We are a toy moulder with our own presses, a small circuit-board line and hand assembly benches. Our retail customers want a laser-tag game in which the target flies: a three-rotor drone shaped like a fidget spinner, with an infrared pistol and a USB charging lead.

1. Volume is 60,000 sets a year. Factory cost is at most 13 dollars a set, before tooling.
2. The flyer fits in 115 x 115 x 32 mm and weighs at most 30 g. It also spins by hand on a fingertip or a table, and looks like polished metal.
3. It hovers indoors for 0.07 hours (4.2 minutes) on a charge, on 7 W from a 3.7 V supply. It recharges within 90 minutes from a USB-A port, for a plug shell of 12 x 4.5 mm.
4. A child's finger, taken as a 12 mm round, must not touch the blades from any side. A blocked rotor loses its power within 0.5 seconds.
5. The flyer senses hits, the floor and obstacles, and shoots back.
6. The pistol fits in 250 x 180 x 50 mm. Its shot registers at 20 m indoors, and its trigger clicks at 6 N or less. It has team and life lights, sound, vibration and a reload control.
7. The pistol runs on cells sold in any shop. They are shut in by a fastener that needs a tool and cannot get lost.
8. The whole set, with cells, weighs at most 280 g.
9. The flyer survives a 2 m fall on a hard floor. Any part of the pistol that a hand can hook round takes a 50 N pull.
10. The set will be tested to EN 71-1 and EN 62115.
11. Moulds should simply open and shut; every side slide needs a reason. Our assemblers have screwdrivers and soldering irons, and no alignment equipment.

**Design reasoning**

**Lift sets the weight**

At the permitted 30 g the flyer would need nearly all the lift that small motors give, so I aim for 25 g. I expect 11 g from each 32 mm propeller at 42,000 rpm, still to be tested. After losses in cell and leads, three should lift about 31 g from a partly used cell: 31 / 25 = 1.24.

The permitted hover takes 7 W x 0.07 h = 0.49 Wh. A 3.7 V, 150 mAh lithium pouch holds 0.555 Wh and weighs 4 g.

**Motors the price allows**

Three-phase motors last longer, but each needs a bridge of six switches. A brushed coreless motor needs one, and the cost limit decides for it. I take a 6 x 15 mm type with 19,000 rpm per volt and 0.8 ohm, driving the propeller directly.

Its torque is 9.55 / 19,000 = 0.5 mN m per ampere. Full thrust takes 1.1 A, or 0.55 mN m, against 0.5 lasting and 1.2 peak, so full thrust is for bursts. Hover at 37,000 rpm takes about 0.85 A and 0.43 mN m. With 2.63 V at each motor, that is 3 x 0.85 x 2.63 = 6.7 W. With the other losses the cell gives about 2 A, or 7.4 W. The motor's own bushes carry the rotor.

**One reaction left over**

Three fixed rotors cannot cancel their reactions. A servo could tilt one, but at about 2 g it cuts the lift ratio to 31 / 27 = 1.15. I let the body turn instead, as a spinner should, and steer by changing each motor's power at a set point of every turn. Two propellers run counter-clockwise and one clockwise, which leaves one reaction; three alike would leave three. Pips on the clockwise blades keep the assembler from mixing them up.

**A middle kept free**

A through axle would be the obvious spinner bearing, but it takes the cell's place. The body reaches only 13 mm from its centre toward the cages, so a 20 x 15 mm cell cannot move aside. Two short stubs do the work: each cap presses into its own 3 x 6 x 2 mm ball bearing, one above and one below. Cell and flight board lie between them, in 28 mm overall height.

The board carries one infrared emitter and receiver looking up and a pair looking down, plus two side emitters. Black elastomer shields keep each emitter's light from leaking along the board.

**Cages that mould without slides**

The flyer is two ABS shells with a 0.9 mm skin. Injection moulding suits the volume, but the cages need side windows. I end the outer ring at 19 mm radius and start the belt at about 19.9 mm, so steel from both sides meets along the draw and forms the windows.

The shells are about 11.4 g of ABS. In aluminium they would be 11.4 x 2.7 / 1.05 = 29 g, more than the whole flyer should weigh. Metallised ABS gives the look, with the inside masked to keep the film away from the circuits.

Above each propeller lies a cross with a star of thin bars, whose openings stop any ball over 7 mm. The side windows are 8.2 mm high. Below, one bar carries the motor in a pocket 8.7 mm deep with six crush ribs. Alone it would let a 12.8 mm ball pass beside the motor. Four spokes, 1 mm wide, therefore run from the pocket to the ring, whose opening has a radius of 17 mm. The widest gap lies between two spokes 60 degrees apart and takes a ball of 2 x (17 - 1) / 3 = 10.7 mm. All twelve spokes weigh about 0.2 g; what they cost in thrust has to be measured.

**A pistol round three AAA cells**

Three AA cells weigh about 69 g against 34.5 g for AAA, and would bring the set from 260 to about 295 g, over the limit. AAA it is, in the grip, giving 4.5 V. The door's M2 screw has a 1.4 mm waist in a 1.6 mm hole, so its thread cannot fall out; it turns in a brass insert.

The body is two white ABS halves with 2 mm walls, closed by four screws and a lip along the seam. Barrel, hand guard and side panels are separate grey mouldings, which saves masking and painting by hand. Lugs on barrel and guard stand in posts of the body, so closing the halves traps them. The barrel's front screw stands 10.8 mm above the bore, where its hole leaves 1.4 mm of skin; 1.3 mm higher, in the narrow sight, it would leave only 0.9 mm.

Windows are polycarbonate, since lamps must shine through. Behind each long window three red lamps count the lives, and behind the slanted ones three more flash with a shot; they are soldered to both faces of the lamp board. A three-colour lamp on the main board shows the team through the dial.

**Reaching 20 m**

A bare emitter is cheaper but spreads its light wider. I put a 5 mm emitter about one focal length, 24 mm, behind a 19 mm acrylic lens. The beam is then roughly 5 / 24 x 20 = 4 m wide at 20 m: strong enough, I expect, and easy to aim. A tube seats the emitter and backs the lens in the muzzle ring, so nobody aligns anything. The receiver looks out through a dark filter in the lowest front ring.

**Trigger feel**

The trigger slides 4 mm. A spring of 0.4 mm stainless wire gives 70,000 x 0.4^4 / (8 x 4.6^3 x 6) = 0.38 N/mm. It is pressed in by 3.6 mm at rest and about 7.1 mm at the click: 2.7 N, plus 1.6 N for the switch, makes 4.3 N. A rubber pad meets the switch 1 mm before the stop and takes up the rest, so the hand's force ends on ribs. The reload button in the grip's foot works the same way over 1.7 mm.

**The lead**

A linear charger gives 150 mA up to 4.2 V and loses most with a flat cell, about (5 - 3) x 0.15 = 0.3 W. A closed 35 x 17.4 x 8.4 mm housing then warms by about 0.3 / (10 x 0.0021) = 14 K, little enough. The housing is welded, and the plug to the flyer is keyed.

**Wires and building order**

Flyer: press in bearings, caps, motors and propellers, then stick in the cell with all leads standing up. Lay the board between the leads, solder them on its top, the cell's last, and screw on the top shell. Motor wires run in a groove of the bar.

Pistol: boards, trigger, reload button, barrel and guard go into the left half; the right half brings the battery bay. Wires plug into the main board, and the battery's three-pole plug fits no two-pole socket. Four screws open the pistol again. The flyer opens too, but its cell is soldered and not for the user to change.

**Check against the brief**

1. Cost: not costed; parts and labour must be added up. Brushed motors, moulded-in colours and moulds with a single slide among them serve it.
2. Flyer size: met, 101 x 93 x 28 mm in 115 x 115 x 32. Mass: estimated 25 g, to be weighed. Spinning by hand: to be tested. Look: metallised, to be approved on samples.
3. Hover power: missed on paper, 7.4 W against 7; mass must fall or the propellers improve. Hover time: 0.555 / 7.4 = 0.075 h, too near 0.07 to count as shown; to be tested. Charging: to be tested; one hour plus the taper at the end. Plug shell: met, 12 x 4.5 mm as asked.
4. Fingers: not yet shown. The openings take a ball of at most 7 mm from above, 8.2 mm from the side and 10.7 mm from below, so a 12 mm finger is stopped. From above its tip sinks 1.1 mm between the bars, to about 1 mm from the blades; how far a push bends the grille must be worked out, and the bars thickened if it touches. The lower spokes cost mass and thrust, and before release flyer mass, lift ratio and hover time must be measured with them in place. Blocked rotor: cut-off set at 0.2 seconds, to be tested.
5. Sensing and shooting back: optics fitted, to be tested.
6. Pistol size: met, about 223 x 159 x 45 mm in 250 x 180 x 50. Range: to be tested. Trigger: 4.3 N calculated, to be tested. Sound, vibration and reload: provided. Lights: provided, with a team lamp under the dial and three life lamps on each side.
7. Cells and captive screw: met, with AAA cells and a 2 mm thread behind a 1.6 mm hole.
8. Set: estimated 260 g, to be weighed.
9. Fall: to be tested; it brings 0.025 x 9.81 x 2 = 0.5 J. Pull: to be tested; the guard's bar sees about 16 MPa, from 50 x 85 / 4 N mm on 68 mm³. Its lugs and the bar under the trigger are still to be calculated.
10. Standards: to be tested; the underside is the main risk, since a test finger thinner than 10.7 mm can still pass between its spokes. If one reaches the blades, the ring needs more spokes.
11. Slides: met but for the reload button, whose hollow runs across the draw. Alignment: none needed. Tools: open; the lead's housing needs an ultrasonic welder, which the buyer must agree to, or else screws.

The weakest points are the lift ratio, which rests on estimates and leaves out what the lower spokes take from the thrust, and steering a turning body, which a flying sample must prove.

design.py (build123d, millimetres) builds the pieces and their assembly, and ends with product, the parts list, where each made piece names the folder of its shop programs. Its other words: bodies: what moves as one, the first standing still; joins: how the copies of a body hold; joints: a tree, each at 0 in the pose drawn; holds_by: the pair that keeps a setting, or hand, or load; flexible: thin and springy; stops: copies that meet at the end of a range; followers: pushed along until they touch; springs: their two ends; cables: drawn only; order: each copy with the way it comes from, and how far; show: about six seconds of the product at work; bends: pressed aside as the other moves; yearly: how many are made in a year; spec: the ratings, loads, sizes and flows of such a product; drives: what moves each axis; balances: it walks, flies, swims or balances. Part 1 of 4:

FILE: design.py
"""Three-rotor spinner drone with its infrared pistol and USB charging lead."""
import math
from functools import cache

from build123d import *


DRAFT = 3  # outer walls, and wherever steel shuts on steel
RIB_DRAFT = 0.75  # ribs, bosses and bores
GAP = 0.15  # between mouldings that lie in one another
BEYOND = 30  # past the highest face of any half

# ---------------------------------------------------------------- Flyer
# z = 0 is the seam between the shells. Depths count away from the seam.
FLYER_HALF = 14
FLYER_TURN = 2
ARM = 34
ARMS = (90, 210, 330)
FLANKS = (30, 150, 270)
BLADES_AT = (88, 176, 70)
SKIN = 0.9

CAGE_R = 21
CAGE_DEPTH = 11.5
BELT_DEPTH = 2
BELT_WALL = 1
SHOULDER = ((20.15, 9.6), (19.6, 10.95), (18.4, CAGE_DEPTH))
GRILLE_DEPTH = 10.2
CAGE_ROOM_R = 19.1
RING_R = 19
THROAT_R = {1: 17.5, -1: 17}  # top ring, bottom ring
POST_WIDE = 1.5
POSTS = (0, 90, -90, 113, -113)  # round each cage, from the outward direction
CAGE_SCREWS = (45, -45)
CAGE_SCREW_R = 18.9
CAGE_BOSS_D = 3.6
CAGE_BOSS = {1: 2, -1: 3.4}
SCALLOP_R = 3.2
SPOKE_ROOT, SPOKE_TIP = 2.7, 1.6
STAR_IN, STAR_OUT, STAR_BAR, STAR_THICK = 7, 17.7, 1, 0.95
GRILLE_HUB_D = 5.2
TONGUE_HIGH = 1.2  # sets the belts to each other

BODY_DEPTH = {1: 7.5, -1: 8.5}
BODY_R = 26
FLANK_AT, FLANK_R, FLANK_BEVEL = 32.2, 16, 2.5
SURROUND_R, SURROUND_TOP_R, SURROUND_HIGH = 9.1, 7.6, 2
PEEP_D = 2
LAMP_HOLE_R = 11
BODY_SCREW_R = 13
BODY_SCREWS = (56, 176, 296)
WELL_D = 2.9
EYE_D, SHIELD_D = 4.8, 4.6
SHIELD_FOOT_D, SHIELD_WALL = 5, 0.6
EYES = {1: (-6.8, -10.6), -1: (-8, 11.4)}  # the lower one
BEAMS = {1: (-1.9, -12.8), -1: (-3, 10.4)}  # the lower one
SIDE_LAMPS = FLANKS[:2]
SIDE_LAMP_R = 13.6

SMALL_SCREW_D, SMALL_SCREW_LONG = 1.4, 5
SMALL_PILOT, SMALL_CLEAR = 1.1, 1.6
BEARING_BORE, BEARING_D, BEARING_WIDE, BEARING_RACE = 3, 6, 2, 4.2  # MR63
CAP_D, CAP_GAP, CAP_WALL = 15, 0.4, 1
PRESS = 0.04  # plain bores, formed by ground pins: the propellers' hubs, and the neck that centres the pistol's emitter
CRUSH, CRUSH_R, SLIP = 0.1, 0.4, 0.05  # crush ribs, drawn as moulded: their bite, their radius, and the play of the seat between them
CAP_RIBS = 6  # webs that carry the fingers' pinch from the bearing to the wall, each behind a crush rib

MOTOR_D, MOTOR_LONG, SHAFT_D, SHAFT_OUT = 6, 15, 0.8, 4.2  # 0615 coreless motor
POCKET_D, POCKET_MOUTH = 8.2, 1.5  # its depth
BAR_WIDE, BAR_RIB_HIGH = 2.8, 1.6
LOWER_SPOKES, LOWER_SPOKE_WIDE = (60, 120, 240, 300), 1  # from the motor's pocket to the bottom ring; they keep a 12 mm finger out
MOTOR_WIRE_D, WIRE_GROOVE, WIRE_SLOT, WIRE_SILL = 0.5, 1.1, 1.6, 6.4
LEAD_WAY, LEAD_RAMP, POCKET_FOOT = 0.7, (3.4, 5.2), 11.8  # the channel under the motor's end cap, and where it rises into the groove
MOTOR_FACE = MOTOR_LONG - GRILLE_DEPTH
HUB_D, HUB_HIGH, HUB_GAP = 3.8, 4.2, 0.4
PROP_Z = MOTOR_FACE + HUB_GAP + HUB_HIGH / 2
# Blade stations: radius, trailing edge, leading edge, pitch angle.
BLADE = ((1.2, -1.2, 1.2, 36), (4, -1.8, 2.1, 32), (7, -2.3, 3.4, 24), (10, -2.9, 4.3, 18),
         (12.5, -3.5, 3.9, 15), (14.2, -3.9, 2.5, 13), (15.1, -3.9, 0.6, 12), (15.5, -3.4, -1.4, 12))
BLADE_EDGE, BLADE_CROWN = 0.35, 0.6
HAND_PIP_R, HAND_PIP_D = 4, 1  # a pip on each blade tells the clockwise propeller from the others

POUCH = (20, 15, 7)  # bare 701520 cell; its protection is on the flight board
FOAM, FOAM_THICK = (20, 14, 2), 0.5
FLIGHT_BOARD_Z, FLIGHT_BOARD_THICK = 0.6, 0.8
FLIGHT_BOARD_TOP = FLIGHT_BOARD_Z + FLIGHT_BOARD_THICK
FLIGHT_BOARD_R, FLIGHT_BOARD_GAP = 17.5, 0.3
# The leads of motors and cell come up through notches in the board's edge, to pads on its top: out along an arm, and to its left.
MOTOR_PADS, MOTOR_NOTCH = ((11.6, -4), (11.6, -2.3)), (12.1, 0, 1.8)  # plus and minus; the notch's floor, middle and width
CELL_ARM, CELL_PADS, CELL_NOTCH = ARMS[2], ((11.2, 2.9), (11.2, 5.2)), (12.4, 4.05, 2.2)
LEAD_D, LEAD_PITCH, EYE_PITCH, LEAD_HOLE, LEAD_OUT = 0.5, 2, 1.3, 0.8, 0.7
EMITTER_RISE, EYE_RISE = {1: 1.2, -1: 3.2}, {1: 2, -1: 4}  # from the board to the base
EMITTER_CRANK = {1: 2.5, -1: 0}  # the upper emitter's leads are formed to pass behind the switch
EMITTER_TURN = {1: 0, -1: 90}
FLANGE_D, SPACER_BORE, SIDE_LEGS = 3.8, 3.3, 2.6  # of the 3 mm lamps and the receivers' spacers
MINI_SWITCH, MINI_THROW, MINI_HANDLE = (6.7, 2.7, 1.4), 1.5, 2  # MSK-12C02
MINI_LEGS, MINI_TABS, MINI_PEGS, MINI_PEG_HOLE = (2.25, -0.75, -2.25), (7.3, 2.2), (-1.5, 1.5), 0.9
SWITCH_TURN, SWITCH_SUNK = 5, 1.5
SWITCH_PLACE = Pos(0, -FLANK_AT) * Rot(0, 0, SWITCH_TURN) * Pos(0, FLANK_R + SWITCH_SUNK + MINI_SWITCH[1] / 2)
SOCKET, SOCKET_TURN, SOCKET_PROUD = (4.25, 5.5, 3.5), 17.5, 0.15  # Molex PicoBlade 53048-0210, square to the hollow flank
SOCKET_PINS, SOCKET_HOLE = ((-0.625, 1.7), (0.625, 1.7)), 0.5
SOCKET_PLACE = Rot(0, 0, 120) * Pos(0, -FLANK_AT) * Rot(0, 0, SOCKET_TURN) * Pos(0, FLANK_R - SOCKET_PROUD + SOCKET[1] / 2)
MINI_PLUG, PLUG_KEY = (3.2, 2.3), (1.2, 0.4)

# ---------------------------------------------------------------- Pistol
# x runs from the heel to the muzzle, z = 0 is the seam between the halves.
PISTOL_AT = (-167, 156.7)
PISTOL_HALF = 22.5
WALL = 2
SIDE = 16
CEILING = SIDE - WALL
MARK, MARK_SLOPE = 0.7, 40  # depth and flanks of the moulded recesses

# Outlines run counter-clockwise: x, y, corner radius, and the width of the rounding along the next edge.
FRAME = ((145, 18, 0, 1), (25.3, 18, 6, 6), (8.3, -5.1, 6.5, 5), (39.7, -23.9, 8, 9.5), (-3.4, -85.8, 8.5, 6.5),
         (42.2, -112.1, 8.5, 6.5), (56.2, -81.8, 70, 6.5), (71, -59.7, 6, 4.5), (69.8, -32.8, 5, 4.5),
         (98.9, -32.8, 4, 4.5), (105.3, -59, 2.5, 3), (118.8, -70.9, 6, 3), (145, -70.9, 0, 1))
NOSE_FRONT = ((217.3, -39.5), (221.9, 20))
NOSE = ((131, 20, 0, 0), (131, -70.6, 0, 2.4), (160, -70.6, 2, 2.4), (166, -74.9, 8, 2.4), (208.7, -74.9, 0, 0),
        (209.6, -70.7, 0, 0.6), (211.5, -70.7, 0, 0), (215.4, -42, 0, 0), (*NOSE_FRONT[0], 0, 0), (*NOSE_FRONT[1], 0, 0))
NOSE_BEVEL = 3.5
PAD = ((123.8, -55, 1.5, 0.8), (124.9, -73, 1, 7), (151.6, -73, 1, 0.8), (152.3, -58.4, 1.5, 3), (137.2, -58.4, 2, 2), (134.4, -55, 1.5, 3))
PAD_HIGH = 18
CREASE_Y, CREASE_Z, FACET_SLOPE, FACET_FOOT = -6, 21.1, 0.45, -22
UNDER_SLOPE = (CREASE_Z - SIDE) / (CREASE_Y - FACET_FOOT)
RIDGE_REAR = ((30, 8, 0, 13), (19, -5, 3.5, 9), (45, -19.8, 0, 0), (107.5, -19.8, 0, 0), (110.2, -24, 0, 0))
CHEEK = ((20, 20.2, 0), (94.6, 2.2, 3), (103, 12.3, 1.5), (140.2, 12.3, 2), (152.5, 6.5, 2), (184.2, 6.5, 2), (189.3, 14, 1.5),
         (202.8, 14, 1.5), (208.6, -0.2, 1.5), (228, -20.6, 0), (240, -20.6, 0), (240, 40, 0), (20, 40, 0))
FINGER_BAR = ((66, -47, 0), (66, -66, 0), (71.6, -56.6, 7), (103.9, -56.6, 1.2), (107.5, -62, 0), (106, -44, 0), (101.8, -53, 4), (71.4, -53, 3))
FINGER_BAR_HIGH = 7
FORE_RIBS, FORE_RIB_X, FORE_RIB_PITCH, FORE_RIB_WIDE, FORE_RIB_Y, FORE_RIB_HIGH = 4, 168.1, 7.7, 5.9, (-76.4, -63.4), 17.6
PISTOL_FEET = ((37.1, -99.8, -SIDE), (196.2, -72.5, -FORE_RIB_HIGH), (50.2, -15, -PISTOL_HALF))
TAIL_NUBS = ((22.3, 13.5), (19.6, 9.8), (16.9, 6.1), (14.2, 2.5))
DIAL_AT, DIAL_TOP_R, DIAL_FOOT_R, DIAL_FOOT_Z, DIAL_ROOM_R = (49.4, -4.2), 11.4, 15, 10, 10.6
DIAL_CEILING = PISTOL_HALF - 1.9
SEGMENT_R, SEGMENT_BRIDGE, DIAL_BOSS_HIGH = (7.3, 10.1), 2.8, 0.3
SLANT_AT, SLANT_PITCH, SLANT_LONG, SLANT_WIDE, SLANT_ANGLE = (156.1, -14.9), 14.1, 16, 4.3, 59
DASH, DASH_PITCH, DASH_ROWS = (8, 2.3), 14.55, ((165.3, -30.3, 3), (172.9, -35.4, 2))
DASH_DOT = (157.1, -30.3)
FACET_POCKET, FACET_BOLT = ((120.2, 4.1), (25.8, 7)), ((195.6, 5.6), 4.1)
SURROUND_LINE = ((67, -49.2), (62.1, -49.2), (59.6, -27.2), (103.3, -27.2), (106.3, -31.6))
FIELD_LINE = ((107.6, -20.2), (114.6, -31))
WEB_LINE = ((43.6, -20.4), (49.6, -28), (52, -35.4))
FINGER_PATCH = ((44.1, -58.4, 5), (44.2, -97.5, 5), (53, -102, 0), (73, -67.5, 0), (58, -59.8, 25))
PANEL_OPENING = ((106.1, -31.3, 0, 0.3), (119.7, -52, 0, 3.2), (163.3, -52, 0, 3.2), (171.5, -60.4, 0, 3.2), (196.7, -60.4, 0, 3),
                 (202.5, -63.4, 0, 2.4), (225, -63.4, 0, 0), (225, -41.6, 0, 2), (159.4, -41.6, 1.5, 1.5), (150.5, -31.3, 3, 1))
PANEL = ((104.6, -26.6, 1), (104.6, -31.2, 1), (121.4, -57, 1), (161, -57, 1), (167, -63.2, 1), (211.7, -63.2, 0), (214.7, -41.8, 0),
         (208.5, -41.8, 0), (208.5, -37, 1), (162, -37, 1), (153, -26.6, 1))
PANEL_THICK = 1.6
PANEL_PINS, PANEL_PIN_D = ((112, -28.9), (150, -54.7), (199, -39.3)), 2
PANEL_STEP = ((108, -32), (113.4, -40.3), (157.4, -40.3), (150.1, -32))
PANEL_SEAM = ((207.7, -41), (203.6, -64))
PANEL_DIMPLES = ((122.3, -46.7), (174.7, -54.4))
LONG_WINDOW_AT, LONG_WINDOW = (165.5, -46.7), (76, 5.9)
PANE = 1.2

SCREW_D, SCREW_LONG, SHORT_SCREW_LONG = 2.3, 8, 6
PILOT, CLEAR, WELL, WELL_BOSS, BOSS, SEAT, SPIGOT = 1.8, 2.7, 4.8, 7.2, 4.8, 2.2, 0.8
BODY_SCREWS_AT = ((20.1, -4.9), (5.7, -84.6), (207.1, -30.2), (202.6, -68.6))
BARREL_SCREWS_AT = ((99, 12.4), (205, 12))
BARREL_SEAT = 2.7  # the barrel's screws sit higher, so that the front one's pilot ends well inside the barrel's round
GUARD_SCREWS_AT = ((116.3, -72), (73.5, -125.6))
BARREL_EARS = ((77, -2.8), (140, -6.4))
GUARD_EARS = ((41.6, -100.6), (116, -59.3))
EAR_D, EAR_THICK, EAR_PIN_D, EAR_PIN_LONG = 5.4, 1.8, 2.5, 4
RIB = 1.3
# A lip on the left half stands in a rebate of the right one, along tail, front strap, trigger opening and belly
LIP, LIP_HIGH, LIP_PLAY = (1.15, 1.95), 1.2, 0.1  # its two faces lie so far inside the skin
LIP_RUNS = (("frame", (0, -44, 39.4, 13)), ("frame", (46.4, -97, 72, -60)), ("frame", (73, -52, 106, -27)),
            ("pad", (134, -75, 148, -68)), ("nose", (153.5, -78, 198.5, -66)))
BAR_PINS, BAR_PIN_D, BAR_PIN_LONG = ((76, -54.8), (98, -54.8)), 1.5, 2.4

BORE_Y, BARREL_R, BARREL_WALL = 1.2, 13.6, 1.8
KEEL = ((29.4, 13.4, 0), (92, -2.5, 0), (172, -2.5, 0), (172, -20, 0), (230, -20, 0), (230, 40, 0), (38.8, 40, 0))
RAIL = ((26, 8, 0, 0), (163.6, 8, 0, 0.4), (153, 22.7, 1, 1), (50.4, 22.7, 0, 1), (43, 28.3, 1, 1), (26, 28.3, 0, 0))
RAIL_HIGH = 6.5
TEETH, TOOTH_X, TOOTH_PITCH, TOOTH_LONG, TOOTH_Y, TOOTH_HIGH = 12, 47.7, 8.83, 5.1, (21.6, 25.1), 5.4
RAIL_GROOVE_AT, RAIL_GROOVE, RAIL_DIMPLE_PITCH = (96.2, 17.8), (108.8, 3.6), 45.2
REAR_BLOCK = (31.2, 18.6, 34, 22.7)
TOP_STRIP = (157, 12, 171.8, 15.5)
SLASH_AT, SLASH_PITCH, SLASH, SLASH_ANGLE = (84.2, 8.2), 2.4, (8, 0.9), 60
SIGHT = ((180, 10, 0, 0.5), (212, 10, 0, 0.5), (212, 21.4, 0, 3.4), (196.4, 21.4, 1.5, 2))
SIGHT_HIGH, SIGHT_Y, SIGHT_RING_R = 4.6, 17.3, 6
COLLAR_X, COLLAR_R = (209.6, 218.6), 14.8
BEAD_X, BEAD = (207.4, 209), 0.6
MUZZLE_X, MUZZLE_R, MUZZLE_MOUTH_R = 223.6, 12.2, 8
FLANGE_X, FLANGE_R, FLANGE_THICK, GATE_FLAT = 213.7, 12.9, 1.5, 0.4
LENS_D, LENS_EDGE, LENS_SAG = 19, 1.3, 1.4  # two faces of R23, focal length 24
LENS_X = 220.4
TUBE_X, TUBE_NECK_D, TUBE_NECK_LONG, TUBE_WALL = 188, 7.6, 5, 1.2
EMITTER_WIRE_Y, WIRE_D = -7, 0.9

FRONT_AT, FRONT_LEAN, FRONT_HALF = (214.3, -30), 8, 10
MIDDLE_RING, LOWER_RING = (-29.8, 8.4, 221.2), (-59.8, 8, 218.5)  # y, radius, face
WEB_HALF, WEB_FACE = 3.9, ((219.6, -36), (215.8, -54))
FRONT_WALL, FILTER_D, FILTER_THICK = 1.4, 12, 1.2
FRONT_RIBS = ((208.5, -23.4, 4), (203, -67.6, 0))  # slotted ribs hold the plate's flange at both ends: rear corner and crest of each

GUARD = ((29.2, -102.7, 0, 1), (33.4, -110, 4, 1), (45.7, -115.3, 2, 1), (50.3, -120.7, 2, 1), (75.4, -132.4, 5, 1),
         (107.6, -86.3, 4, 1), (136.8, -67.7, 0, 0), (119.8, -67.7, 0, 0), (104.2, -54, 0, 1),
         (108.7, -72.4, 5, 1), (73.8, -122, 3, 1.6), (55.6, -113.2, 2, 1.6), (49.6, -106.8, 4, 1.6), (43.6, -102.8, 0, 0), (38, -104.2, 0, 0))
GUARD_HIGH, GUARD_WALL = 6, 1.5
GUARD_DIMPLE = (80.3, -118)
SLEEVE_AT, SLEEVE_LEAN = (96.1, -102.7), 35
SLEEVE_LONG, SLEEVE_DEEP, SLEEVE_WALL, SLEEVE_SUNK = 35.6, 5.8, 1.2, 0.4

GRIP_AT, GRIP_LEAN = (35.8, -70.4), 35.3
GRIP = Pos(*GRIP_AT) * Rot(0, 0, -GRIP_LEAN)
SCALLOPS, SCALLOP_LONG, SCALLOP_REACH = (5.8, -12), 12.6, -13.5
DOOR_HALF, DOOR_EAR, DOOR_SCREW_V, DOOR_THICK = (17.5, 23.75), (6.5, 34.2), 28.5, 1.85
DOOR_SEAT = SIDE - 2.6
# Captive M2 screw: its thread is run once through the door's hole, which then holds its waist. It turns in a brass insert.
DOOR_SCREW_D, DOOR_SCREW_LONG, WAIST_D, WAIST_LONG, DOOR_HOLE = 2, 6, 1.4, 3.5, 1.6
INSERT_D, INSERT_LONG, INSERT_TOP = 3, 3, DOOR_SEAT - WAIST_LONG - 0.1
RIBBON_WIDE, RIBBON_THICK, RIBBON_TAIL = 8, 0.15, 16  # lies under the cells and lifts them out
DOOR_TABS, DOOR_TAB, DOOR_RIBS = (-9.6, 9.6), (3.2, 1.8, 1.2), (-10, 12)
BAY_HALF, BAY_FLOOR, BAY_WALL = (16, 22.5), -1.6, 1.5  # three AAA cells, IEC LR03
CELL_D, CELL_LONG, CELL_PITCH = 10.3, 44.3, 10.6
CELL_Z = BAY_FLOOR + CELL_D / 2
CONTACT_V, CONTACT_THICK, CONTACT_WIDE, CONTACT_HIGH, CONTACT_PIP = 23.35, 0.3, 8.6, 9.6, 0.3
CONTACT_TAG, CONTACT_LIP, CONTACT_BARB = (2, 4), 0.8, 0.2  # the plates slide into dovetail slots, and their barbs bite
BUZZER_D, BUZZER_LONG, BUZZER_V, BUZZER_Z = 6, 12, -10, -8.3  # vibration motor
WEIGHT_ROOM = (3.9, 7.7)  # half width and end of the well round its weight

FOOT_AT, FOOT_LEAN = (14.7, -98.4), 30
FOOT = Pos(*FOOT_AT) * Rot(0, 0, -FOOT_LEAN)
FOOT_COLLAR, FOOT_COLLAR_HIGH = (12.8, 4.6), 8.4
RELOAD_PLATE, RELOAD_STEM, RELOAD_TRAVEL, RELOAD_WALL = (13.2, -5.2, -2.2, 8.6), (10, 6), 1.7, 1.4
RELOAD_HEEL = 3  # the plate stops on a heel at its middle, so that it still clicks when pressed at one end
RELOAD_BOARD_V, RELOAD_BOARD_THICK, RELOAD_BOARD, RELOAD_RIBS = 8.3, 0.8, (7.5, 9.5), (-4.6, 4.6)
RELOAD_PADS = ((-1.3, -9.2), (1.3, -9.2))
RELOAD_GUIDES = (-12.8, 11.5)  # backs of two ribs that carry the collar's guide on to the board; the rear one joins a screw boss

TRIGGER_Y, TRIGGER_REAR, TRIGGER_HALF, TRIGGER_TRAVEL = (-52.8, -33), 64, 4.5, 4
TRIGGER_FACE = ((84.9, -52.8), (81.1, -43.2), (83.9, -34.8))
TRIGGER_LIP_X, TRIGGER_LUG, TRIGGER_RIM = 86.4, (67.6, 1.8), 2.4
TRIGGER_SPRING_Y, TRIGGER_SPRING_X, TRIGGER_RAILS = -45.5, 53.6, (-50.8, -41.3)
TRIGGER_TAIL_D, TRIGGER_TAIL_X = 3.4, 51.9  # runs through the spring and its seat, and guides the trigger
TRIGGER_SPRING = dict(wire=0.4, outer=5, active_coils=6, free_length=14, fitted_length=TRIGGER_REAR - TRIGGER_SPRING_X)
TACT, TACT_BODY, TACT_STEM_D, TACT_TRAVEL = 6, 3.5, 3.5, 0.3  # 6 x 6 tactile switch
TACT_SHORT, TACT_TALL, TACT_FEET = 5, 9, (7.4, 4.5)
TACT_PINS, TACT_LEGS = (0.9, 4.5, 1), (-1.6, 7, 1.3)  # right-angle PTS645: contacts and bracket legs, each by place, pitch and hole
# Rubber pads on trigger and reload button meet the switches this far before the stops, and take up the rest
OVERTRAVEL, RELOAD_OVERTRAVEL, CUSHION_D, CUSHION_THICK = 1, 1.1, 4, 4
TRIGGER_SWITCH_Y = -36.8
TRIGGER_SWITCH_X = TRIGGER_REAR - CUSHION_THICK - TRIGGER_TRAVEL + OVERTRAVEL - TACT_SHORT
RELOAD_PIN_V = RELOAD_BOARD_V - TACT_SHORT - RELOAD_TRAVEL + RELOAD_OVERTRAVEL - CUSHION_THICK
RELOAD_FLOOR = RELOAD_PLATE[1] + 1.8
RELOAD_SPRING = dict(wire=0.4, outer=5.4, active_coils=4, free_length=11.2, fitted_length=RELOAD_BOARD_V - TACT_BODY - RELOAD_FLOOR)

# Boards, buttons, receiver and speaker
BOARD_Z, BOARD_THICK = -6.2, 1.6
BOARD_PLAY = 0.4  # between the shell and what stands on a board
BOARD_TOP = BOARD_Z + BOARD_THICK
MAIN_BOARD = ((37, 5, 2), (37, -17.5, 2), (44, -25, 2), (44, -36, 2), (48.4, -41.9, 1), (56, -41.9, 1), (59.4, -38, 1), (59.4, -29, 1),
              (117, -29, 2), (117, -7, 2), (68, -7, 2), (58, 3, 2))
MAIN_SCREWS_AT = ((41.8, -16.4), (71, -12), (112.5, -11.5))
LAMP_BOARD = ((128, -14.5, 2), (128, -51, 2), (190, -51, 2), (197, -64, 2), (206, -64, 1), (206, -40, 2), (202, -36, 2), (202, -14.5, 2))
LAMP_SCREWS_AT = ((133, -22), (197, -21.5), (190, -33))
RED_LAMP, TEAM_LAMP = (3.5, 2.8, 1.9), (5, 5, 1.6)
# On both faces of the lamp board: three life lamps behind the long windows, three firing lamps behind the slanted ones
LAMPS_AT = ((140.5, -46.7), (165.5, -46.7), (190.5, -46.7), (154.2, -18), (168.3, -18), (182.4, -18))
BUTTONS_AT, BUTTON_D = ((80, -23.5), (92, -23.5)), 5.6
POWER_AT, SLIDER = (104, -21.5), 3.8
POWER_SWITCH, POWER_THROW, POWER_LEVER, POWER_TIP = (8.5, 3.7, 3.5), 2, 1.5, 8.5  # SS-12D00G5
RECEIVER_AT, PIN_PITCH = (202.5, LOWER_RING[0]), 2.54
SPEAKER_D, SPEAKER_THICK, SPEAKER_LEDGE = 20, 3.6, 0.9
# Wire-to-board sockets, JST PH: x, y, and the angle of the row of pins. The battery's has three poles, one idle, so that its plug fits no other.
MAIN_SOCKETS = {"battery": (52.5, -28.6, 0), "motor": (51.5, -22.3, 0), "reload": (51.5, -16, 0), "speaker": (62.3, -17, 90),
                "emitter": (112.6, -23.6, 90), "lamps": (100, -11.6, 0)}
LAMP_SOCKET, SOCKET_HIGH, SOCKET_PITCH = (141, -33, 90), 6, 2

# ---------------------------------------------------------------- Charging lead
CHARGER_AT, CHARGER_TURN = (-38.1, -71.05), -2
CHARGER, CHARGER_HALF, CHARGER_WALL = (35, 17.4), 4.2, 1.4  # its thickness
USB, USB_OUT, USB_IN = (12, 4.5), 11.8, 7  # USB Type-A plug
USB_LUG_AT, USB_LUG, USB_SLOT = (-6, 5.7), (1.4, 0.3), (2, 0.8)  # the shell's two lugs are soldered into slots of the board
CHARGER_BOARD, CHARGER_BOARD_Z = (-12.7, 13.3, 7), -0.9
CHARGER_PINS = ((-14.7, 5.9), (-14.7, -5.9))
CHARGER_PADS = ((-9.6, 1.3), (-9.6, -1.3))
WELD_RIDGE = (0.5, 0.3)  # width and height of the ridge that melts in the ultrasonic weld, drawn as moulded
THUMB_AT, THUMB = -1, (22, 13)
RELIEF_LONG, RELIEF_WIDE, RELIEF_NECK_D = 5.2, 6.2, 4
CABLE_D = 2
BOOT_AT, BOOT_TURN = (-130.2, -11.5), 115
BOOT, BOOT_BODY, BOOT_LONG, BOOT_TAIL_D = (5.4, 4.4), 11, 16.4, 3.6
PLUG_OUT, PLUG_IN = 3, 3
HANK = ((-69, -70.8, 3.4), (-79, -69.6, 2), (-87, -66.4, 1.2), (-97, -59.4, 1), (-107, -51, 1), (-119, -42.6, 1),
        (-127.6, -35.4, 1), (-131.6, -26.6, 1), (-129.4, -20.2, 1), (-123, -19.4, 1), (-117.4, -26, 1), (-112, -38, 2),
        (-106.6, -49.6, 3), (-101.6, -60.6, 2), (-96.4, -72, 1), (-91.4, -77.4, 1), (-85.6, -77.8, 1), (-83.6, -72.4, 2.6),
        (-89.4, -62.4, 3.2), (-103.6, -50.4, 4.8), (-114, -44.2, 3.4), (-123.4, -38.4, 3), (-128.4, -33.4, 3), (-126, -28.4, 3),
        (-119.8, -28.6, 3), (-113.6, -37.4, 4), (-108.6, -51.4, 5), (-104, -62.4, 3), (-98.8, -74, 1.6), (-92.6, -80.6, 1),
        (-86.4, -82.4, 1), (-82, -77.6, 1), (-83.4, -69.4, 4.6), (-91.4, -61.4, 5.2), (-108.4, -51.4, 3), (-120, -44.4, 1.4),
        (-130.6, -37, 1), (-135.2, -28.4, 1), (-132.6, -21.4, 1), (-125.6, -18.6, 1), (-118.4, -21.6, 1.2), (-113.4, -31.4, 1.4),
        (-108.6, -42.6, 2), (-103.6, -48.6, 2.8), (-94.6, -56, 1.4), (-88, -63.4, 1), (-87.4, -71.6, 3), (-92.6, -76.6, 3),
        (-99.4, -73.4, 3.4), (-104.6, -62.6, 4.8), (-109.6, -49.6, 6.4), (-116.4, -40.4, 5.4))
TIE = ((-92.6, -56.6, 1), (-94.4, -49.6, 1), (-100.2, -45.8, 2), (-104.4, -46.6, 7), (-110.4, -51.6, 7.4), (-110.6, -52.4, 1), (-103.6, -46.4, 0.6),
       (-100.4, -45, 3), (-104.4, -41.8, 2), (-108.4, -39.6, 1))


# ---------------------------------------------------------------- Outlines and drafted forms
def lean(height, angle=DRAFT):
    return height * math.tan(math.radians(angle))


def polar(radius, angle):
    return radius * math.cos(math.radians(angle)), radius * math.sin(math.radians(angle))


def frame(x0, y0, x1, y1, radius=0):
    return (x0, y0, radius), (x1, y0, radius), (x1, y1, radius), (x0, y1, radius)


def contour(corners, inset=0.0, z=0.0, full=False):
    """A face through corners (x, y, radius), each edge moved in by its inset. With full, outside corners stay round however far in."""
    insets = inset if isinstance(inset, list) else [inset] * len(corners)
    sides = []
    for a, b, moved in zip(corners, (*corners[1:], corners[0]), insets):
        way = Vector(b[0] - a[0], b[1] - a[1]).normalized()
        sides.append((Vector(a[0], a[1], z) + Vector(-way.Y, way.X) * moved, way))
    bends = []
    for k, corner in enumerate(corners):
        (p, u), (q, v) = sides[k - 1], sides[k]
        tip = p + u * ((q - p).cross(v).Z / u.cross(v).Z)
        turn = math.atan2(u.cross(v).Z, u.dot(v))
        radius, loss = corner[2], math.copysign(1, turn) * (insets[k - 1] + insets[k]) / 2
        if not radius:
            bends.append((tip,))
            continue
        radius = radius**2 / (radius + loss) if full and loss > 0 else max(radius - loss, 0.3)
        reach = radius * math.tan(abs(turn) / 2)
        bends.append((tip - u * reach, tip + (v - u).normalized() * (radius / math.cos(turn / 2) - radius), tip + v * reach))
    edges = []
    for here, after in zip(bends, bends[1:] + bends[:1]):
        edges += [Edge.make_three_point_arc(*here)] if len(here) == 3 else []
        edges.append(Edge.make_line(here[-1], after[0]))
    return Face(Wire(edges))


def prism(corners, z0, z1, draft=DRAFT, inset=0.0):
    """An outline drawn up from z0 to z1. It narrows by the draft; a negative draft widens it."""
    with BuildPart() as form:
        if draft:
            loft([contour(corners, inset, z0), contour(corners, inset + lean(z1 - z0, draft), z1)], ruled=True)
        else:
            extrude(contour(corners, inset, z0), amount=z1 - z0, dir=(0, 0, 1))
    return form.part


def bevelled(corners, height, bevel, inset=0.0):
    """A drafted form on the seam whose top edges are bevelled, each by its own width."""
    top = height - inset
    knee = top - bevel
    with BuildPart() as form:
        loft([contour(corners, inset), contour(corners, inset + lean(knee), knee),
              contour(corners, [inset + lean(top) + corner[3] for corner in corners], top)], ruled=True)
    return form.part


@cache
def pillow(corners, height, inset=0.0):
    """A form on the seam whose sides curve over into its top, each by its own width."""
    sections = []
    for t in (k / 6 for k in range(7)):
        z = (height - inset) * (1.9 * t - 0.9 * t * t)
        sections.append(contour(corners, [inset + lean(z) + max(c[3] - 0.8 * inset, 0.3 * c[3]) * t * t for c in corners], z, full=True))
    with BuildPart() as form:
        loft(sections)
    return form.part


def peg(at, diameter, z0, z1, draft=0.0):
    """A round along z with this diameter at z0. It narrows by the draft; a negative draft widens it."""
    with BuildPart() as form:
        with Locations((*at, z0)):
            if draft:
                Cone(diameter / 2, diameter / 2 - lean(z1 - z0, draft), z1 - z0, align=(Align.CENTER, Align.CENTER, Align.MIN))
            else:
                Cylinder(diameter / 2, z1 - z0, align=(Align.CENTER, Align.CENTER, Align.MIN))
    return form.part


def roller(y, radius, x0, x1, z=0.0):
    """A round along x."""
    with BuildPart() as form:
        with BuildSketch(Plane.YZ.offset(x0)):
            with Locations((y, z)):
                Circle(radius)
        extrude(amount=x1 - x0)
    return form.part


def turned(*points):
    """A profile of (radius, z) points turned about z. A pair of points in place of one is an arc, by its middle and its end."""
    with BuildPart() as form:
        with BuildSketch(Plane.XZ):
            with BuildLine():
                last = points[0]
                for step in (*points[1:], points[0]):
                    if isinstance(step[0], tuple):
                        ThreePointArc(last, *step)
                    else:
                        Line(last, step)
                    last = step[1] if isinstance(step[0], tuple) else step
            make_face()
        revolve(axis=Axis.Z)
    return form.part


def on_dome(rim, z_rim, z_top):
    """A point on the ball's cap between a rim and its top on the axis."""
    sag = z_top - z_rim
    radius = (rim**2 + sag**2) / (2 * sag)
    return rim / 2, z_top - radius + math.copysign(math.sqrt(radius**2 - rim**2 / 4), sag)


def crush_ribs(diameter, mouth, floor, count, inside=True, start=0):
    """Round ribs along z in a bore for this diameter, or on a stub for it. Each begins at the mouth with a lead-in."""
    way, taper = math.copysign(1, floor - mouth), lean(abs(floor - mouth), 0.6) / 2
    one = turned((0, mouth), (CRUSH_R - 2 * CRUSH, mouth), (CRUSH_R - taper, mouth + 0.4 * way), (CRUSH_R + taper, floor), (0, floor))
    radius = diameter / 2 + (CRUSH_R - CRUSH) * (1 if inside else -1)
    return [Pos(*polar(radius, start + 360 * k / count)) * one for k in range(count)]


def rib(x0, y0, x1, y1, z0, z1=BEYOND):
    """A rib that hangs from the ceiling down to z0."""
    return prism(frame(x0, y0, x1, y1), z0, z1, -RIB_DRAFT)


def over_slope(y, z, slope):
    """All that lies above the plane along x through (y, z) that rises by slope with y."""
    with BuildPart() as form:
        with BuildSketch(Plane.YZ.offset(-20)):
            Polygon((y - 40, z - 40 * slope), (y + 40, z + 40 * slope), (y + 40, z + 60), (y - 40, z + 60), align=None)
        extrude(amount=270)
    return form.part


# ---------------------------------------------------------------- Flyer
def cage_places():
    return [Rot(0, 0, angle) * Pos(ARM, 0) for angle in ARMS]


def cage_form():
    return turned((0, 0), (CAGE_R, 0), (CAGE_R - lean(BELT_DEPTH), BELT_DEPTH), SHOULDER[0], SHOULDER[1:], (0, CAGE_DEPTH))


def cage_room():
    inner = CAGE_R - BELT_WALL
    return turned((0, 0), (inner, 0), (inner - lean(BELT_DEPTH), BELT_DEPTH), (CAGE_ROOM_R, GRILLE_DEPTH), (0, GRILLE_DEPTH))


def cage_scallops(side):
    """The ways down to the two screw bosses of a cage."""
    half = CAGE_BOSS_D / 2 + 0.05
    mouth = ((CAGE_SCREW_R - half, -half, half - 0.1), (CAGE_R + 2, -half, 0), (CAGE_R + 2, half, 0), (CAGE_SCREW_R - half, half, half - 0.1))
    return [Rot(0, 0, angle) * prism(mouth, CAGE_BOSS[side], CAGE_DEPTH + 1, -2.5) for angle in CAGE_SCREWS]


def cage_windows():
    """The openings between belt, ring and posts. The quarter toward the body stays shut."""
    with BuildPart() as windows:
        add(turned((RING_R, BELT_DEPTH), (CAGE_R + 1, BELT_DEPTH), (CAGE_R + 1, CAGE_DEPTH + 1), (RING_R, CAGE_DEPTH + 1)))
        for angles, half in ((POSTS, POST_WIDE / 2 + 0.2), (CAGE_SCREWS, SCALLOP_R + 0.3)):
            with PolarLocations(0, 1):
                add([Rot(0, 0, a) * prism(frame(RING_R - 2, -half, CAGE_R + 2, half), 0, CAGE_DEPTH + 2, 1) for a in angles], mode=Mode.SUBTRACT)
        add(prism(((0.4, 0, 0), (-2 * CAGE_R, 2 * CAGE_R, 0), (-2 * CAGE_R, -2 * CAGE_R, 0)), 0, CAGE_DEPTH + 2, 1), mode=Mode.SUBTRACT)
    return windows.part


def grille():
    """A cross of tapered spokes with a four-pointed star between them."""
    tip = THROAT_R[1] + 0.6
    cross = []
    for angle in (0, 90, 180, 270):
        points = ((tip, -SPOKE_TIP / 2, 0), (tip, SPOKE_TIP / 2, 0), (SPOKE_ROOT / 2, SPOKE_ROOT / 2, GRILLE_HUB_D / 3))
        cross += [(*tuple(Vector(x, y).rotate(Axis.Z, angle))[:2], radius) for x, y, radius in points]
    star = [(*polar(STAR_OUT if k % 2 else STAR_IN, 45 * k), 0) for k in range(8)]
    with BuildPart() as part:
        with BuildSketch(Plane.XY.offset(GRILLE_DEPTH)):
            for a, b in zip(star, star[1:] + star[:1]):
                with Locations(((a[0] + b[0]) / 2, (a[1] + b[1]) / 2)):
                    Rectangle(math.dist(a, b), STAR_BAR, rotation=math.degrees(math.atan2(b[1] - a[1], b[0] - a[0])))
        extrude(amount=STAR_THICK)
        add(prism(cross, GRILLE_DEPTH, CAGE_DEPTH - 0.1, 14))
        add(turned((0.55, CAGE_DEPTH - 0.1), (0.7, CAGE_DEPTH - 0.35), (1, CAGE_DEPTH - 0.35), (1.3, CAGE_DEPTH), (0.55, CAGE_DEPTH)),
            mode=Mode.SUBTRACT)
    return part.part


def lead_way():
    """The channel that takes a motor's two leads from its end cap, under the can's rim, to the groove in the bar."""
    floor = GRILLE_DEPTH + LEAD_WAY
    with BuildPart() as way:
        with BuildSketch(Plane.XZ):
            Polygon((0, GRILLE_DEPTH), (0, floor), (-LEAD_RAMP[0], floor), (-LEAD_RAMP[1], GRILLE_DEPTH), align=None)
        extrude(amount=WIRE_GROOVE / 2, both=True)
    return way.part


def motor_mount():
    """The bar across the bottom ring, with the motor's pocket: a tee outward, and a channel for the wires toward the body."""
    reach, crest, groove = THROAT_R[-1] + 0.8, GRILLE_DEPTH - BAR_RIB_HIGH, WIRE_GROOVE / 2
    with BuildPart() as part:
        add(prism(frame(-reach, -BAR_WIDE / 2, reach, BAR_WIDE / 2), GRILLE_DEPTH, CAGE_DEPTH))
        add(prism(frame(MOTOR_D / 2 + 0.4, -SKIN / 2, RING_R + 0.6, SKIN / 2), crest, GRILLE_DEPTH, -DRAFT))
        add(prism(frame(-RING_R - 0.6, -BAR_WIDE / 2, -MOTOR_D / 2, BAR_WIDE / 2), crest, GRILLE_DEPTH, -RIB_DRAFT, lean(BAR_RIB_HIGH, RIB_DRAFT)))
        add(peg((0, 0), POCKET_D, POCKET_MOUTH, GRILLE_DEPTH, -RIB_DRAFT))
        add(peg((0, 0), POCKET_D + 2 * lean(GRILLE_DEPTH - POCKET_MOUTH, RIB_DRAFT), GRILLE_DEPTH, POCKET_FOOT, DRAFT))
        spoke = prism(frame(MOTOR_D / 2 + 0.4, -LOWER_SPOKE_WIDE / 2, reach, LOWER_SPOKE_WIDE / 2), GRILLE_DEPTH, CAGE_DEPTH)
        add([Rot(0, 0, angle) * spoke for angle in LOWER_SPOKES])
        bore = MOTOR_D / 2 + SLIP
        add(turned((0, POCKET_MOUTH), (bore + 0.3, POCKET_MOUTH), (bore + 0.08, POCKET_MOUTH + 0.4), (bore, GRILLE_DEPTH), (0, GRILLE_DEPTH)),
            mode=Mode.SUBTRACT)
        add(crush_ribs(MOTOR_D, POCKET_MOUTH + 0.8, GRILLE_DEPTH, 6, start=30))
        add(prism(frame(-RING_R - 0.2, -groove, 0, groove), 0, GRILLE_DEPTH, RIB_DRAFT, -lean(GRILLE_DEPTH, RIB_DRAFT)), mode=Mode.SUBTRACT)
        add([lead_way(), peg((0, 0), MOTOR_D - 2.4, GRILLE_DEPTH, POCKET_FOOT)], mode=Mode.SUBTRACT)
    return part.part


def cage(side):
    with BuildPart() as part:
        add(cage_form())
        add([cage_room(), peg((0, 0), 2 * THROAT_R[side], GRILLE_DEPTH, CAGE_DEPTH)], mode=Mode.SUBTRACT)
        add(cage_windows(), mode=Mode.SUBTRACT)
        with BuildSketch(Plane.XY.offset(GRILLE_DEPTH)):
            with Locations([polar(CAGE_SCREW_R, angle) for angle in CAGE_SCREWS]):
                Circle(SCALLOP_R)
            Circle(THROAT_R[1] + 0.5, mode=Mode.INTERSECT)
        extrude(amount=CAGE_DEPTH - GRILLE_DEPTH)
        add(grille() if side > 0 else motor_mount())
        add([peg(polar(CAGE_SCREW_R, angle), CAGE_BOSS_D - 0.08, 0, CAGE_BOSS[side], -0.6) for angle in CAGE_SCREWS])
        add(cage_scallops(side), mode=Mode.SUBTRACT)
        add([peg(polar(CAGE_SCREW_R, angle), SMALL_CLEAR if side > 0 else SMALL_PILOT, 0, CAGE_BOSS[side]) for angle in CAGE_SCREWS],
            mode=Mode.SUBTRACT)
        if side < 0:
            inner = CAGE_R - BELT_WALL - 0.12
            with BuildSketch(Plane.XZ) as tongue:
                Polygon((inner - 0.8, -TONGUE_HIGH), (inner - 0.25, -TONGUE_HIGH), (inner, -0.4), (inner, 0), (inner + 0.4, 0),
                        (CAGE_ROOM_R + 0.4, GRILLE_DEPTH), (RING_R - 0.3, GRILLE_DEPTH), align=None)
            with BuildPart(mode=Mode.PRIVATE) as one:
                extrude(tongue.sketch, amount=POST_WIDE, both=True)
                add(prism(frame(0, -SKIN / 2, CAGE_R, SKIN / 2), -TONGUE_HIGH, GRILLE_DEPTH, -RIB_DRAFT), mode=Mode.INTERSECT)
            add([Rot(0, 0, angle) * one.part for angle in POSTS[1:3]])
    return part.part


def hub_form(side, inset=0.0):
    """The three-armed body between the cages, with the cone round the cap."""
    top, flank = BODY_DEPTH[side] - inset, FLANK_R + inset
    knee = top - FLANK_BEVEL + inset / 2
    edge = FLANK_R + FLANK_BEVEL + inset / 2
    bulge = ((flank + lean(knee) + edge) / 2 - 0.25, (knee + top) / 2 + 0.25)
    with BuildPart() as form:
        add(peg((0, 0), 2 * BODY_R, 0, top))
        with Locations([polar(FLANK_AT, angle) for angle in FLANKS]):
            add(turned((0, 0), (flank, 0), (flank + lean(knee), knee), (bulge, (edge, top)), (0, top)), mode=Mode.SUBTRACT)
        add(turned((0, top), (SURROUND_R - inset / 2, top), (SURROUND_TOP_R - inset / 2, top + SURROUND_HIGH), (0, top + SURROUND_HIGH)))
    return form.part


def hub_room(side):
    with BuildPart() as room:
        add(hub_form(side, SKIN))
        add([peg(polar(ARM, angle), 2 * CAGE_R + 0.04, 0, CAGE_DEPTH, -RIB_DRAFT) for angle in ARMS], mode=Mode.SUBTRACT)
    return room.part


def hub_notches(side):
    """Openings at the seam: for the side lamps, the switch, the socket and the motor wires."""
    slot, plug = MINI_THROW / 2 + 1.1, SOCKET[0] / 2 + 0.2
    notches = [SWITCH_PLACE * prism(frame(-slot, -MINI_SWITCH[1] - MINI_HANDLE, slot, 0), 0, MINI_SWITCH[2] / 2 + GAP),
               SOCKET_PLACE * prism(frame(-plug, -SOCKET[1], plug, 0), 0, GAP + (FLIGHT_BOARD_Z if side > 0 else SOCKET[2] - FLIGHT_BOARD_Z))]
    if side < 0:
        wire_way = prism(frame(ARM - CAGE_R - 1, -WIRE_SLOT / 2 - 0.1, ARM - RING_R + 1, WIRE_SLOT / 2 + 0.1), 0, WIRE_SILL, RIB_DRAFT)
        return notches + [Rot(0, 0, angle) * wire_way for angle in ARMS]
    axis, half = FLIGHT_BOARD_TOP + LEAD_D / 2, 1.5 + GAP
    with BuildPart() as arch:
        with BuildSketch(Plane.YZ.offset(SIDE_LAMP_R + 1)):
            add(contour(((-half - 0.1, 0, 0), (half + 0.1, 0, 0), (half - 0.05, axis + half, half - 0.1), (0.05 - half, axis + half, half - 0.1))))
        extrude(amount=3.5)
    return notches + [Rot(0, 0, angle) * arch.part for angle in SIDE_LAMPS]


def bearing_seat(side):
    face = BODY_DEPTH[side] + SURROUND_HIGH
    seat, floor = BEARING_D / 2 + SLIP, face - BEARING_WIDE
    lip = (BEARING_RACE + BEARING_D) / 4
    return turned((0, floor - SKIN), (lip, floor - SKIN), (lip, floor), (seat, floor), (seat, face - 0.3), (seat + 0.25, face), (0, face))


def body_screws():
    return [polar(BODY_SCREW_R, angle) for angle in BODY_SCREWS]


def socket_cradle():
    """A bed under the charging socket and a wall behind it, which take the plug's push and lever."""
    half, rear, floor = SOCKET[0] / 2, SOCKET[1] / 2 + 0.1, BODY_DEPTH[-1]
    bed = rib(-SKIN / 2, -SOCKET[1] / 2, SKIN / 2, rear + SKIN / 2, SOCKET[2] - FLIGHT_BOARD_Z + 0.1, floor)
    wall = rib(-half - 1, rear, half, rear + SKIN, 0.3, floor)
    return [(SOCKET_PLACE * one & hub_form(-1, SKIN / 2)) - peg(polar(ARM, CELL_ARM), 2 * CAGE_R - 1, 0, CAGE_DEPTH) for one in (bed, wall)]


def flyer_shell(side):
    depth, face = BODY_DEPTH[side], BODY_DEPTH[side] + SURROUND_HIGH
    with BuildPart() as shell:
        add(hub_form(side))
        add([place * cage_form() for place in cage_places()], mode=Mode.SUBTRACT)
        add(hub_room(side), mode=Mode.SUBTRACT)
        one = cage(side)
        add([place * one for place in cage_places()])
        add(peg((0, 0), BEARING_D + 2 * (SLIP + SKIN), depth - SKIN, face - SKIN / 2))
        web = prism(frame(BEARING_D / 2, -SKIN / 2, SURROUND_R, SKIN / 2), depth - SKIN, face, -RIB_DRAFT) & hub_form(side, SKIN / 2)
        with PolarLocations(0, CAP_RIBS):
            add(web)
        cuts = [bearing_seat(side), *(peg(at[side], size + 0.3, depth - 3.5, face) for at, size in ((EYES, EYE_D), (BEAMS, SHIELD_D)))]
        if side > 0:
            add([peg(at, SMALL_PILOT + 2 * SKIN + 0.2, FLIGHT_BOARD_TOP, depth - SKIN / 2, -RIB_DRAFT) for at in body_screws()])
            cuts += [peg(at, SMALL_PILOT, 0, depth) for at in body_screws()]
            cuts += [peg(at, PEEP_D, depth - SKIN, depth) for at in body_screws()]
            cuts += [peg(polar(LAMP_HOLE_R, angle), PEEP_D, depth - SKIN, depth) for angle in ARMS]
        else:
            add([peg(at, WELL_D + 2 * SKIN - 0.1, -FLIGHT_BOARD_Z, depth - SKIN / 2, -RIB_DRAFT) for at in body_screws()])
            cuts += [peg(at, WELL_D, 1 - FLIGHT_BOARD_Z, depth, -RIB_DRAFT) for at in body_screws()]
            cuts += [peg(at, SMALL_CLEAR, -FLIGHT_BOARD_Z, depth) for at in body_screws()]
            add(socket_cradle())
        add(cuts + hub_notches(side), mode=Mode.SUBTRACT)
        add(crush_ribs(BEARING_D, face - 0.3, face - BEARING_WIDE, CAP_RIBS))
        if side < 0:
            mirror(about=Plane.XY, mode=Mode.REPLACE)
    return shell.part


def make_top_shell():
    return flyer_shell(1)


def make_bottom_shell():
    return flyer_shell(-1)


def cap_stub(top):
    """The hollow stub that is pressed into a bearing; z = 0 is its shoulder."""
    stub, shoulder = BEARING_BORE / 2 - SLIP, BEARING_RACE / 2 - 0.2
    with BuildPart() as part:
        add(turned((0.6, -BEARING_WIDE), (stub - 0.2, -BEARING_WIDE), (stub, 0.3 - BEARING_WIDE), (stub, 0), (shoulder, 0), (shoulder + 0.1, top),
                   (0.55, top)))
        add(crush_ribs(BEARING_BORE, 0.3 - BEARING_WIDE, 0, 4, inside=False))
    return part.part


def make_dome_cap():
    high, rim = FLYER_HALF - BODY_DEPTH[1] - SURROUND_HIGH, CAP_D / 2
    with BuildPart() as cap:
        edge, hollow = (rim - 0.05, CAP_GAP + 0.5), (rim - CAP_WALL - 0.2, CAP_GAP + 0.2)
        add(turned((hollow[0], CAP_GAP), (rim, CAP_GAP), edge, (on_dome(*edge, high), (0, high)), (0, high - CAP_WALL),
                   (on_dome(*hollow, high - CAP_WALL), hollow)))
        add(cap_stub(high - CAP_WALL + 0.1))
    return cap.part


def make_finger_cap():
    high, rim = FLYER_HALF - BODY_DEPTH[-1] - SURROUND_HIGH, CAP_D / 2
    dish = high - 0.6
    with BuildPart() as cap:
        add(turned((rim - CAP_WALL, CAP_GAP), (rim, CAP_GAP), (rim - 0.15, high - 0.8), ((rim - 0.4, high - 0.22), (rim - 1, high)),
                   (rim - 1.8, high), (on_dome(rim - 1.8, high, dish), (0, dish)), (0, dish - CAP_WALL),
                   (rim - CAP_WALL - 0.15, high - CAP_WALL - 0.2)))
        add(cap_stub(dish - CAP_WALL + 0.4))
    return cap.part

def make_bearing_inner():
    return turned((BEARING_BORE / 2, 0), (BEARING_RACE / 2, 0), (BEARING_RACE / 2, BEARING_WIDE), (BEARING_BORE / 2, BEARING_WIDE))


def make_bearing_outer():
    race, rim = BEARING_RACE / 2 + 0.03, BEARING_D / 2
    return turned((race, 0), (rim - 0.1, 0), (rim, 0.1), (rim, BEARING_WIDE - 0.1), (rim - 0.1, BEARING_WIDE), (race, BEARING_WIDE))


def motor_can(diameter, length):
    """A coreless motor's can; z = 0 is its front face."""
    bush, rim = SHAFT_D / 2 + 0.02, diameter / 2
    return turned((0, -length), (rim - 0.2, -length), (rim, 0.2 - length), (rim, -0.3), (rim - 0.3, 0), (bush, 0), (bush, 2 - length),
                  (0, 2 - length))


def make_motor():
    return motor_can(MOTOR_D, MOTOR_LONG)


def make_motor_shaft():
    return peg((0, 0), SHAFT_D, 2.05 - MOTOR_LONG, SHAFT_OUT)


def make_clockwise_motor():
    return make_motor()


def make_clockwise_motor_shaft():
    return make_motor_shaft()


def propeller(hand):
    """Two twisted blades; hand 1 lifts when it turns counter-clockwise."""
    sections = []
    for radius, trailing, leading, pitch in BLADE:
        rise, half = math.tan(math.radians(pitch)), BLADE_EDGE / 2
        crest = trailing + 0.55 * (leading - trailing)
        with BuildSketch(Plane.YZ.offset(radius)) as section:
            with BuildLine():
                Polyline((trailing, trailing * rise + half), (trailing, trailing * rise - half), (leading, leading * rise - half),
                         (leading, leading * rise + half))
                ThreePointArc((leading, leading * rise + half), (crest, crest * rise + half + BLADE_CROWN), (trailing, trailing * rise + half))
            make_face()
        sections.append(section.sketch)
    bore, half = (SHAFT_D - PRESS) / 2, HUB_HIGH / 2
    with BuildPart() as part:
        blade = loft(sections)
        add(Rot(0, 0, 180) * blade)
        add(turned((0, -half), (HUB_D / 2 - 0.1, -half), (HUB_D / 2, 0), (HUB_D / 2 - 0.1, half - 0.5), (HUB_D / 2 - 0.6, half), (0, half)))
        add(turned((0, -half), (bore + 0.3, -half), (bore, 0.3 - half), (bore, SHAFT_OUT - HUB_GAP - half), (0, SHAFT_OUT - HUB_GAP - half)),
            mode=Mode.SUBTRACT)
        if hand < 0:
            add([peg((way * HAND_PIP_R, 0), HAND_PIP_D, 0, BLADE_EDGE + BLADE_CROWN + 0.3, DRAFT) for way in (1, -1)])
            mirror(about=Plane.XZ, mode=Mode.REPLACE)
    return part.part


def make_propeller_ccw():
    return propeller(1)


def make_propeller_cw():
    return propeller(-1)


def make_pouch_cell():
    with BuildPart() as cell:
        Box(*POUCH, align=(Align.CENTER, Align.CENTER, Align.MIN))
        fillet(cell.edges(), 1.2)
    return cell.part


def make_foam_pad():
    with BuildPart() as pad:
        with BuildSketch():
            RectangleRounded(*FOAM)
        extrude(amount=FOAM_THICK)
    return pad.part


def along(angle, out, aside):
    """A place so far out along an arm or flank, and so far to its left."""
    return tuple(Vector(out, aside).rotate(Axis.Z, angle))[:2]


def on_board(place, *spots):
    return [tuple((place * Pos(*at)).position)[:2] for at in spots]


def eye_pins(side):
    return on_board(Pos(*EYES[side]), *((k * EYE_PITCH, 0) for k in (-1, 0, 1)))


def emitter_pins(side):
    return on_board(Pos(*BEAMS[side]) * Rot(0, 0, EMITTER_TURN[side]), *((way * LEAD_PITCH / 2, EMITTER_CRANK[side]) for way in (-1, 1)))


def switch_pegs():
    return on_board(SWITCH_PLACE, *((x, 0) for x in MINI_PEGS))


def flight_board_outline():
    with BuildSketch() as outline:
        Circle(FLIGHT_BOARD_R)
        with Locations([polar(ARM, angle) for angle in ARMS]):
            Circle(CAGE_R + FLIGHT_BOARD_GAP, mode=Mode.SUBTRACT)
        with Locations([polar(FLANK_AT, angle) for angle in FLANKS]):
            Circle(FLANK_R + SKIN + FLIGHT_BOARD_GAP, mode=Mode.SUBTRACT)
        for angle in SIDE_LAMPS:
            with Locations(polar(SIDE_LAMP_R + 1.2, angle)):
                RectangleRounded(4, SHIELD_FOOT_D + 0.4, 0.6, rotation=angle, mode=Mode.SUBTRACT)
        for angle, (floor, middle, wide) in [(arm, MOTOR_NOTCH) for arm in ARMS] + [(CELL_ARM, CELL_NOTCH)]:
            with Locations(along(angle, floor + 1.5, middle)):
                RectangleRounded(3, wide, 0.5, rotation=angle, mode=Mode.SUBTRACT)
    return outline.sketch


def board(outline, thickness, holes=()):
    """A bare board with holes (x, y, diameter)."""
    with BuildPart() as part:
        extrude(outline, amount=thickness, dir=(0, 0, 1))
        if holes:
            add([peg(hole[:2], hole[2], 0, thickness) for hole in holes], mode=Mode.SUBTRACT)
    return part.part


def make_flight_board():
    holes = [(*at, SMALL_CLEAR) for at in body_screws()] + [(*at, MINI_PEG_HOLE) for at in switch_pegs()]
    holes += [(*at, LEAD_HOLE) for side in (1, -1) for at in eye_pins(side) + emitter_pins(side)]
    holes += [(*at, SOCKET_HOLE) for at in on_board(SOCKET_PLACE, *SOCKET_PINS)]
    return board(flight_board_outline(), FLIGHT_BOARD_THICK, holes)


def lamp_bulb(z):
    """A 3 mm lamp's body, flange at z."""
    return turned((0, z), (FLANGE_D / 2, z), (FLANGE_D / 2, z + 1), (1.5, z + 1), (1.5, z + 3.7), (on_dome(1.5, z + 3.7, z + 5.2), (0, z + 5.2)))


def legs(places, rise, crank=0):
    """Square leads from a part's base down through the board, whose face is z = 0. A crank sets their ends off toward +y."""
    half, end = LEAD_D / 2, -FLIGHT_BOARD_THICK - LEAD_OUT
    knee = ((half, LEAD_D), (crank + half, LEAD_D), (crank + half, end), (crank - half, end), (crank - half, 0), (-half, 0))
    with BuildPart() as part:
        for x in places:
            with BuildSketch(Plane.YZ.offset(x)):
                Polygon((-half, rise), (half, rise), *(knee if crank else ((half, end), (-half, end))), align=None)
            extrude(amount=half, both=True)
    return part.part


def standing_emitter(side):
    with BuildPart() as part:
        add(lamp_bulb(EMITTER_RISE[side]))
        add(legs((-LEAD_PITCH / 2, LEAD_PITCH / 2), EMITTER_RISE[side], EMITTER_CRANK[side]))
    return part.part


def standing_receiver(side):
    z, radius = EYE_RISE[side], EYE_D / 2
    with BuildPart() as part:
        add(turned((0, z), (radius, z), (radius, z + 4), (on_dome(radius, z + 4, z + 4 + radius), (0, z + 4 + radius))))
        add(legs((-EYE_PITCH, 0, EYE_PITCH), z))
    return part.part


def make_top_emitter():
    return standing_emitter(1)


def make_bottom_emitter():
    return standing_emitter(-1)


def make_top_receiver():
    return standing_receiver(1)


def make_bottom_receiver():
    return standing_receiver(-1)


def make_side_emitter():
    with BuildPart() as part:
        add(lamp_bulb(0))
        with Locations((0, -LEAD_PITCH / 2), (0, LEAD_PITCH / 2)):
            Box(LEAD_D, LEAD_D, SIDE_LEGS, align=(Align.CENTER, Align.CENTER, Align.MAX))
    return part.part


def receiver_spacer(side):
    return turned((SPACER_BORE / 2, 0), (EYE_D / 2, 0), (EYE_D / 2, EYE_RISE[side]), (SPACER_BORE / 2, EYE_RISE[side]))


def make_short_spacer():
    return receiver_spacer(1)


def make_long_spacer():
    return receiver_spacer(-1)


def shield_long(side):
    """The upper shield stands out of the shell, the lower one ends in its skin."""
    return EMITTER_RISE[side] + 5.6


def light_shield(side):
    """A sleeve that stands on the board at z = 0 and shuts in the emitter's leads, base and flange. Its step sets the emitter's height."""
    bore, room, foot, rim = 1.5 - CRUSH, FLANGE_D / 2 + SLIP, SHIELD_FOOT_D / 2, SHIELD_D / 2  # the bore is stretched over the lamp
    step, long, crank = EMITTER_RISE[side] + 1, shield_long(side), EMITTER_CRANK[side]
    half, reach, roof = LEAD_PITCH / 2 + 0.65, crank + 0.65, LEAD_D + 0.3
    with BuildPart() as shield:
        add(turned((0, 0), (foot + 0.1, 0), (foot, step + 0.4), (rim, step + 0.8), (rim - 0.04, long - 0.3), (rim - 0.3, long), (0, long)))
        if crank:
            add(prism(frame(-half - SHIELD_WALL, 0, half + SHIELD_WALL, reach + SHIELD_WALL, 0.6), 0, roof + SHIELD_WALL))
            add(prism(frame(-half, 0, half, reach), 0, roof), mode=Mode.SUBTRACT)
        add(turned((0, 0), (room + 0.05, 0), (room, step), (bore + 0.3, step), (bore, step + 0.3), (bore, long), (0, long)), mode=Mode.SUBTRACT)
    return shield.part


def make_light_shield():
    return light_shield(1)


def make_long_light_shield():
    return light_shield(-1)
